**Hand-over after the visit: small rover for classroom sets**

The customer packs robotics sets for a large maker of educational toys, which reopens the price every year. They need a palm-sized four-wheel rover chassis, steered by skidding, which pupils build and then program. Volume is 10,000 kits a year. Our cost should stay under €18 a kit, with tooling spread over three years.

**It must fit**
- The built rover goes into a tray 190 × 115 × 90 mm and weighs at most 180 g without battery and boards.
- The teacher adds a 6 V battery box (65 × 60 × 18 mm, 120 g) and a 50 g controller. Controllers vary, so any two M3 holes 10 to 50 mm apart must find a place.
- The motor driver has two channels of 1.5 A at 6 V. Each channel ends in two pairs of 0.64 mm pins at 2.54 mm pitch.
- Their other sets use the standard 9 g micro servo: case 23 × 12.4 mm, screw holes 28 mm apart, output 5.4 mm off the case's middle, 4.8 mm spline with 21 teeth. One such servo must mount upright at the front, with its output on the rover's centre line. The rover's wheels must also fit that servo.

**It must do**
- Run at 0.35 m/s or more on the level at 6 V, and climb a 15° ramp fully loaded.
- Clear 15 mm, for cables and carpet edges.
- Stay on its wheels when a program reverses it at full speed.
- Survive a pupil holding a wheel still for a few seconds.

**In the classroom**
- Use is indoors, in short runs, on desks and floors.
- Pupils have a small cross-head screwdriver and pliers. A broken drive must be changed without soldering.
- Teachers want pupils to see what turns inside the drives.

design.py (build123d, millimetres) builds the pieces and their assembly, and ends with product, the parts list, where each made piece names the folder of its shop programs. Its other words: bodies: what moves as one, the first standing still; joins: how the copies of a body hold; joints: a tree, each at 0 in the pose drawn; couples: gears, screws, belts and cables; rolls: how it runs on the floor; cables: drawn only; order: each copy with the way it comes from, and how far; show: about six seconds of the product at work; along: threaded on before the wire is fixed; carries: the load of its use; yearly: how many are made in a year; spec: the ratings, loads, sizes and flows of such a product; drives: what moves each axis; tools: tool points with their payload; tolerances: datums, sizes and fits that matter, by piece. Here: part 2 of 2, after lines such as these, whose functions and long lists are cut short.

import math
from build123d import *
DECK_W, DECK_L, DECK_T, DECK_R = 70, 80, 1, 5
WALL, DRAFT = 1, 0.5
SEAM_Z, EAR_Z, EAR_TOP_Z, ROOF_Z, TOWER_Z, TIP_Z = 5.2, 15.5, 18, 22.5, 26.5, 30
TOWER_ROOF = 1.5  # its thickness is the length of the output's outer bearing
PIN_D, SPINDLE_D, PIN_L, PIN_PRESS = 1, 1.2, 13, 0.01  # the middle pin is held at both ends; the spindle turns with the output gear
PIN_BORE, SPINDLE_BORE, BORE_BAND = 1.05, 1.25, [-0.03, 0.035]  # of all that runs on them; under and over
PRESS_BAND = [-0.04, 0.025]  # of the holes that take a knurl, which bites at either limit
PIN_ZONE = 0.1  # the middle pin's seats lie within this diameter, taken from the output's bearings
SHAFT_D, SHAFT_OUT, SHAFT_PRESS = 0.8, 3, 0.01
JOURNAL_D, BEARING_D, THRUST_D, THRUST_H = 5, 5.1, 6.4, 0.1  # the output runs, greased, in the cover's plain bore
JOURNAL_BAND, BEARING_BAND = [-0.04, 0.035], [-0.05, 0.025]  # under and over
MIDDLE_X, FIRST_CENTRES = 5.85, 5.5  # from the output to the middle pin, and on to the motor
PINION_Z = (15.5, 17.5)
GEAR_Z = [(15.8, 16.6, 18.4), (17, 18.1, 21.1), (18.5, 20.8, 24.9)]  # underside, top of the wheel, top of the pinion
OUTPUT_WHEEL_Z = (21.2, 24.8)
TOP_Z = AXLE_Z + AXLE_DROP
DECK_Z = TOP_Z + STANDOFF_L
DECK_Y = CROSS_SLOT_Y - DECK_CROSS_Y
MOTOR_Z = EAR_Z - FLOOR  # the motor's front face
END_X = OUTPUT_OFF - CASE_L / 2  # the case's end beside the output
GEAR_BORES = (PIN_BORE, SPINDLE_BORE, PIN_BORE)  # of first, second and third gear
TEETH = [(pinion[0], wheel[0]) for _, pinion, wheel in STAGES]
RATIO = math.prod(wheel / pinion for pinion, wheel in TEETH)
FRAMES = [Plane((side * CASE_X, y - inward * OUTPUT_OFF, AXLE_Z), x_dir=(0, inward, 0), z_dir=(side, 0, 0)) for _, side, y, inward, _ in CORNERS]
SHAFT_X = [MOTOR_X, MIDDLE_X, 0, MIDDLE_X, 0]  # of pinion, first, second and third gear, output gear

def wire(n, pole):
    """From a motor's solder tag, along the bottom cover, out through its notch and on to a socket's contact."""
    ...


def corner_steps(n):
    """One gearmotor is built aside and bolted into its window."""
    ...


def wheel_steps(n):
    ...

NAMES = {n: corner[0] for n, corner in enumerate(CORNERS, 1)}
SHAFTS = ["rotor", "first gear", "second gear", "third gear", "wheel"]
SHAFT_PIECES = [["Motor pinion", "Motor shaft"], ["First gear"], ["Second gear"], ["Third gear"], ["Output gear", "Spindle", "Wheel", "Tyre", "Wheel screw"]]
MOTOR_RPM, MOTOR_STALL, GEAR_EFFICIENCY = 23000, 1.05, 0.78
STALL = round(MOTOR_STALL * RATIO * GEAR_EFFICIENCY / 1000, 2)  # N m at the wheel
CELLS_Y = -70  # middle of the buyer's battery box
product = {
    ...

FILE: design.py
    # The bores' play opens the last three meshes' centres by 0.075 as drawn, and by 0.13 with these bands summed statistically: the contact ratios stay near 1.1 or above.
    "tolerances": {
        **{piece: {"features": [{"at": [0, 0, z[1]], "d": d, "size": BORE_BAND}]} for piece, z, d in zip(("First gear", "Second gear", "Third gear"), GEAR_Z, GEAR_BORES)},
        "Motor pinion": {"features": [{"at": [0, 0, sum(PINION_Z) / 2], "d": SHAFT_D - SHAFT_PRESS, "size": PRESS_BAND}]},
        "Output gear": {"features": [{"at": [JOURNAL_D / 2, 0, TOWER_Z], "size": JOURNAL_BAND},
                                     {"at": [0, 0, sum(OUTPUT_WHEEL_Z) / 2], "d": SPINDLE_D - PIN_PRESS, "size": PRESS_BAND}]},
        "Middle case": {"datums": [[END_X + WALL / 2, 0, EAR_Z], [SPINDLE_BORE / 2, 0, MOTOR_Z]],
                        "features": [{"at": [0, 0, MOTOR_Z], "d": SPINDLE_BORE, "size": BORE_BAND},
                                     {"at": [MIDDLE_X, 0, MOTOR_Z], "d": PIN_D - PIN_PRESS, "size": PRESS_BAND, "position": PIN_ZONE}]},
        "Gear cover": {"datums": [[END_X + WALL / 2, 0, EAR_Z], [BEARING_D / 2, 0, TOWER_Z - TOWER_ROOF / 2]],
                       "features": [{"at": [0, 0, TOWER_Z - TOWER_ROOF / 2], "d": BEARING_D, "size": BEARING_BAND},
                                    {"at": [MIDDLE_X, 0, TOWER_Z - TOWER_ROOF / 2], "d": PIN_BORE, "size": BORE_BAND, "position": PIN_ZONE}]}},
    "bodies": {"chassis": ["Base plate-1"],
               **{f"{name} {shaft}": [f"{piece}-{n}" for piece in pieces] for n, name in NAMES.items() for shaft, pieces in zip(SHAFTS, SHAFT_PIECES)}},
    "joins": [join for n in NAMES for join in (
        [f"Gear pin-{n}", f"Middle case-{n}", "press"],
        [f"Spindle-{n}", f"Output gear-{n}", "press"],
        [f"Motor can-{n}", f"Middle case-{n}", "press"],  # between the crush ribs
        [f"Gear cover-{n}", f"Middle case-{n}", "press"],  # on the lips' crush ribs; the case screws hold it in use
        [f"Motor pinion-{n}", f"Motor shaft-{n}", "press"],
        [f"Wheel-{n}", f"Output gear-{n}", "press"],  # a push fit: the spline carries the torque, and the screw holds it on
        [f"Tyre-{n}", f"Wheel-{n}", "press"])],  # it is stretched over the rib and grips by its own tension
    # every hinge turns without end; about +x, a wheel rolls the rover forward
    "joints": [{"name": f"{name} {shaft}", "type": "hinge", "on": "chassis", "moves": f"{name} {shaft}",
                "at": list(FRAMES[n - 1].from_local_coords((x, 0, z))), "axis": [1, 0, 0]}
               for n, name in NAMES.items() for shaft, x, z in zip(SHAFTS, SHAFT_X, (MOTOR_Z, *[gear[1] for gear in GEAR_Z], TOWER_Z))],
    "couples": [{"follows": f"{name} {SHAFTS[k]}", "drive": f"{name} {SHAFTS[k + 1]}", "ratio": -TEETH[k][1] / TEETH[k][0],
                 "between": [f"{SHAFT_PIECES[k][0]}-{n}", f"{SHAFT_PIECES[k + 1][0]}-{n}"]} for n, name in NAMES.items() for k in (3, 2, 1, 0)],
    # A blocked wheel bends the output's teeth with 83 MPa (glass-filled nylon, 110 when damp), their pinion with 52 and the third wheel with 49 (acetal, 65).
    # At a third of stall the can settles near 100 C, which the polycarbonate case bears; like others of its kind it has no cut-out for a lasting stall.
    "drives": [{"joint": f"{name} wheel", "by": [f"Motor can-{n}", f"Motor shaft-{n}"], "rated": round(STALL / 3, 2), "peak": STALL, "speed": round(6 * MOTOR_RPM / RATIO), "brake": False}
               for n, name in NAMES.items()],
    "tools": [{"on": "Base plate-1", "at": [0, CELLS_Y, TOP_Z], "payload_kg": 0.12}, {"on": "Upper deck-1", "at": [0, DECK_Y, DECK_Z + DECK_T], "payload_kg": 0.05}],
    "rolls": {"along": [0, -1, 0], "wheels": [[f"{name} wheel", f"Tyre-{n}"] for n, name in NAMES.items()]},
    # The kit is sold without battery, driver, switch or sensors: its wiring ends at four sockets.
    # One rail: 4.5 to 6 V from the buyer's H-bridge; 0.12 A idle and 0.65 A stalled for each motor, 2.6 A in all.
    # Motor n: H-bridge output > Socket contact > red 28 AWG wire > solder tag > motor > solder tag > black wire > Socket contact > H-bridge.
    # The two motors of a side share a channel; turning a socket over reverses its motor; cutting the battery stops all four.
    # Teeth and bearings get a silicone grease, which spares polycarbonate, before the gear cover goes on; it is not drawn
    "cables": [wire(n, pole) for n in NAMES for pole in (1, -1)],
    "order": [
        {"put": ["Base plate-1"]},
        {"put": ["Standoff-1", "Standoff-2"], "from": [0, 0, 1], "travel": 10},
        {"put": ["Deck screw-1", "Deck screw-2"], "from": [0, 0, -1], "travel": 30},
        *[step for n in NAMES for step in corner_steps(n)],
        *[step for n in NAMES for step in wheel_steps(n)],
        {"put": ["Upper deck-1"], "from": [0, 0, 1], "travel": 15},
        {"put": ["Deck screw-3", "Deck screw-4"], "from": [0, 0, 1], "travel": 10}],
    "show": [{"move": {"roll": 250}, "seconds": 2.5}, {"move": {"roll": -120}, "seconds": 2.5}, {"move": {"roll": 0}, "seconds": 1.5}],
    "carries": [{"on": [plate], "newtons": 1.7} for plate in ("Base plate-1", "Upper deck-1")],  # either bears the whole payload; the deck's free front edge would bend under about 8 N
    "spec": {"size": [103, 170, 77.5], "grams": 147, "volts": 6},
}
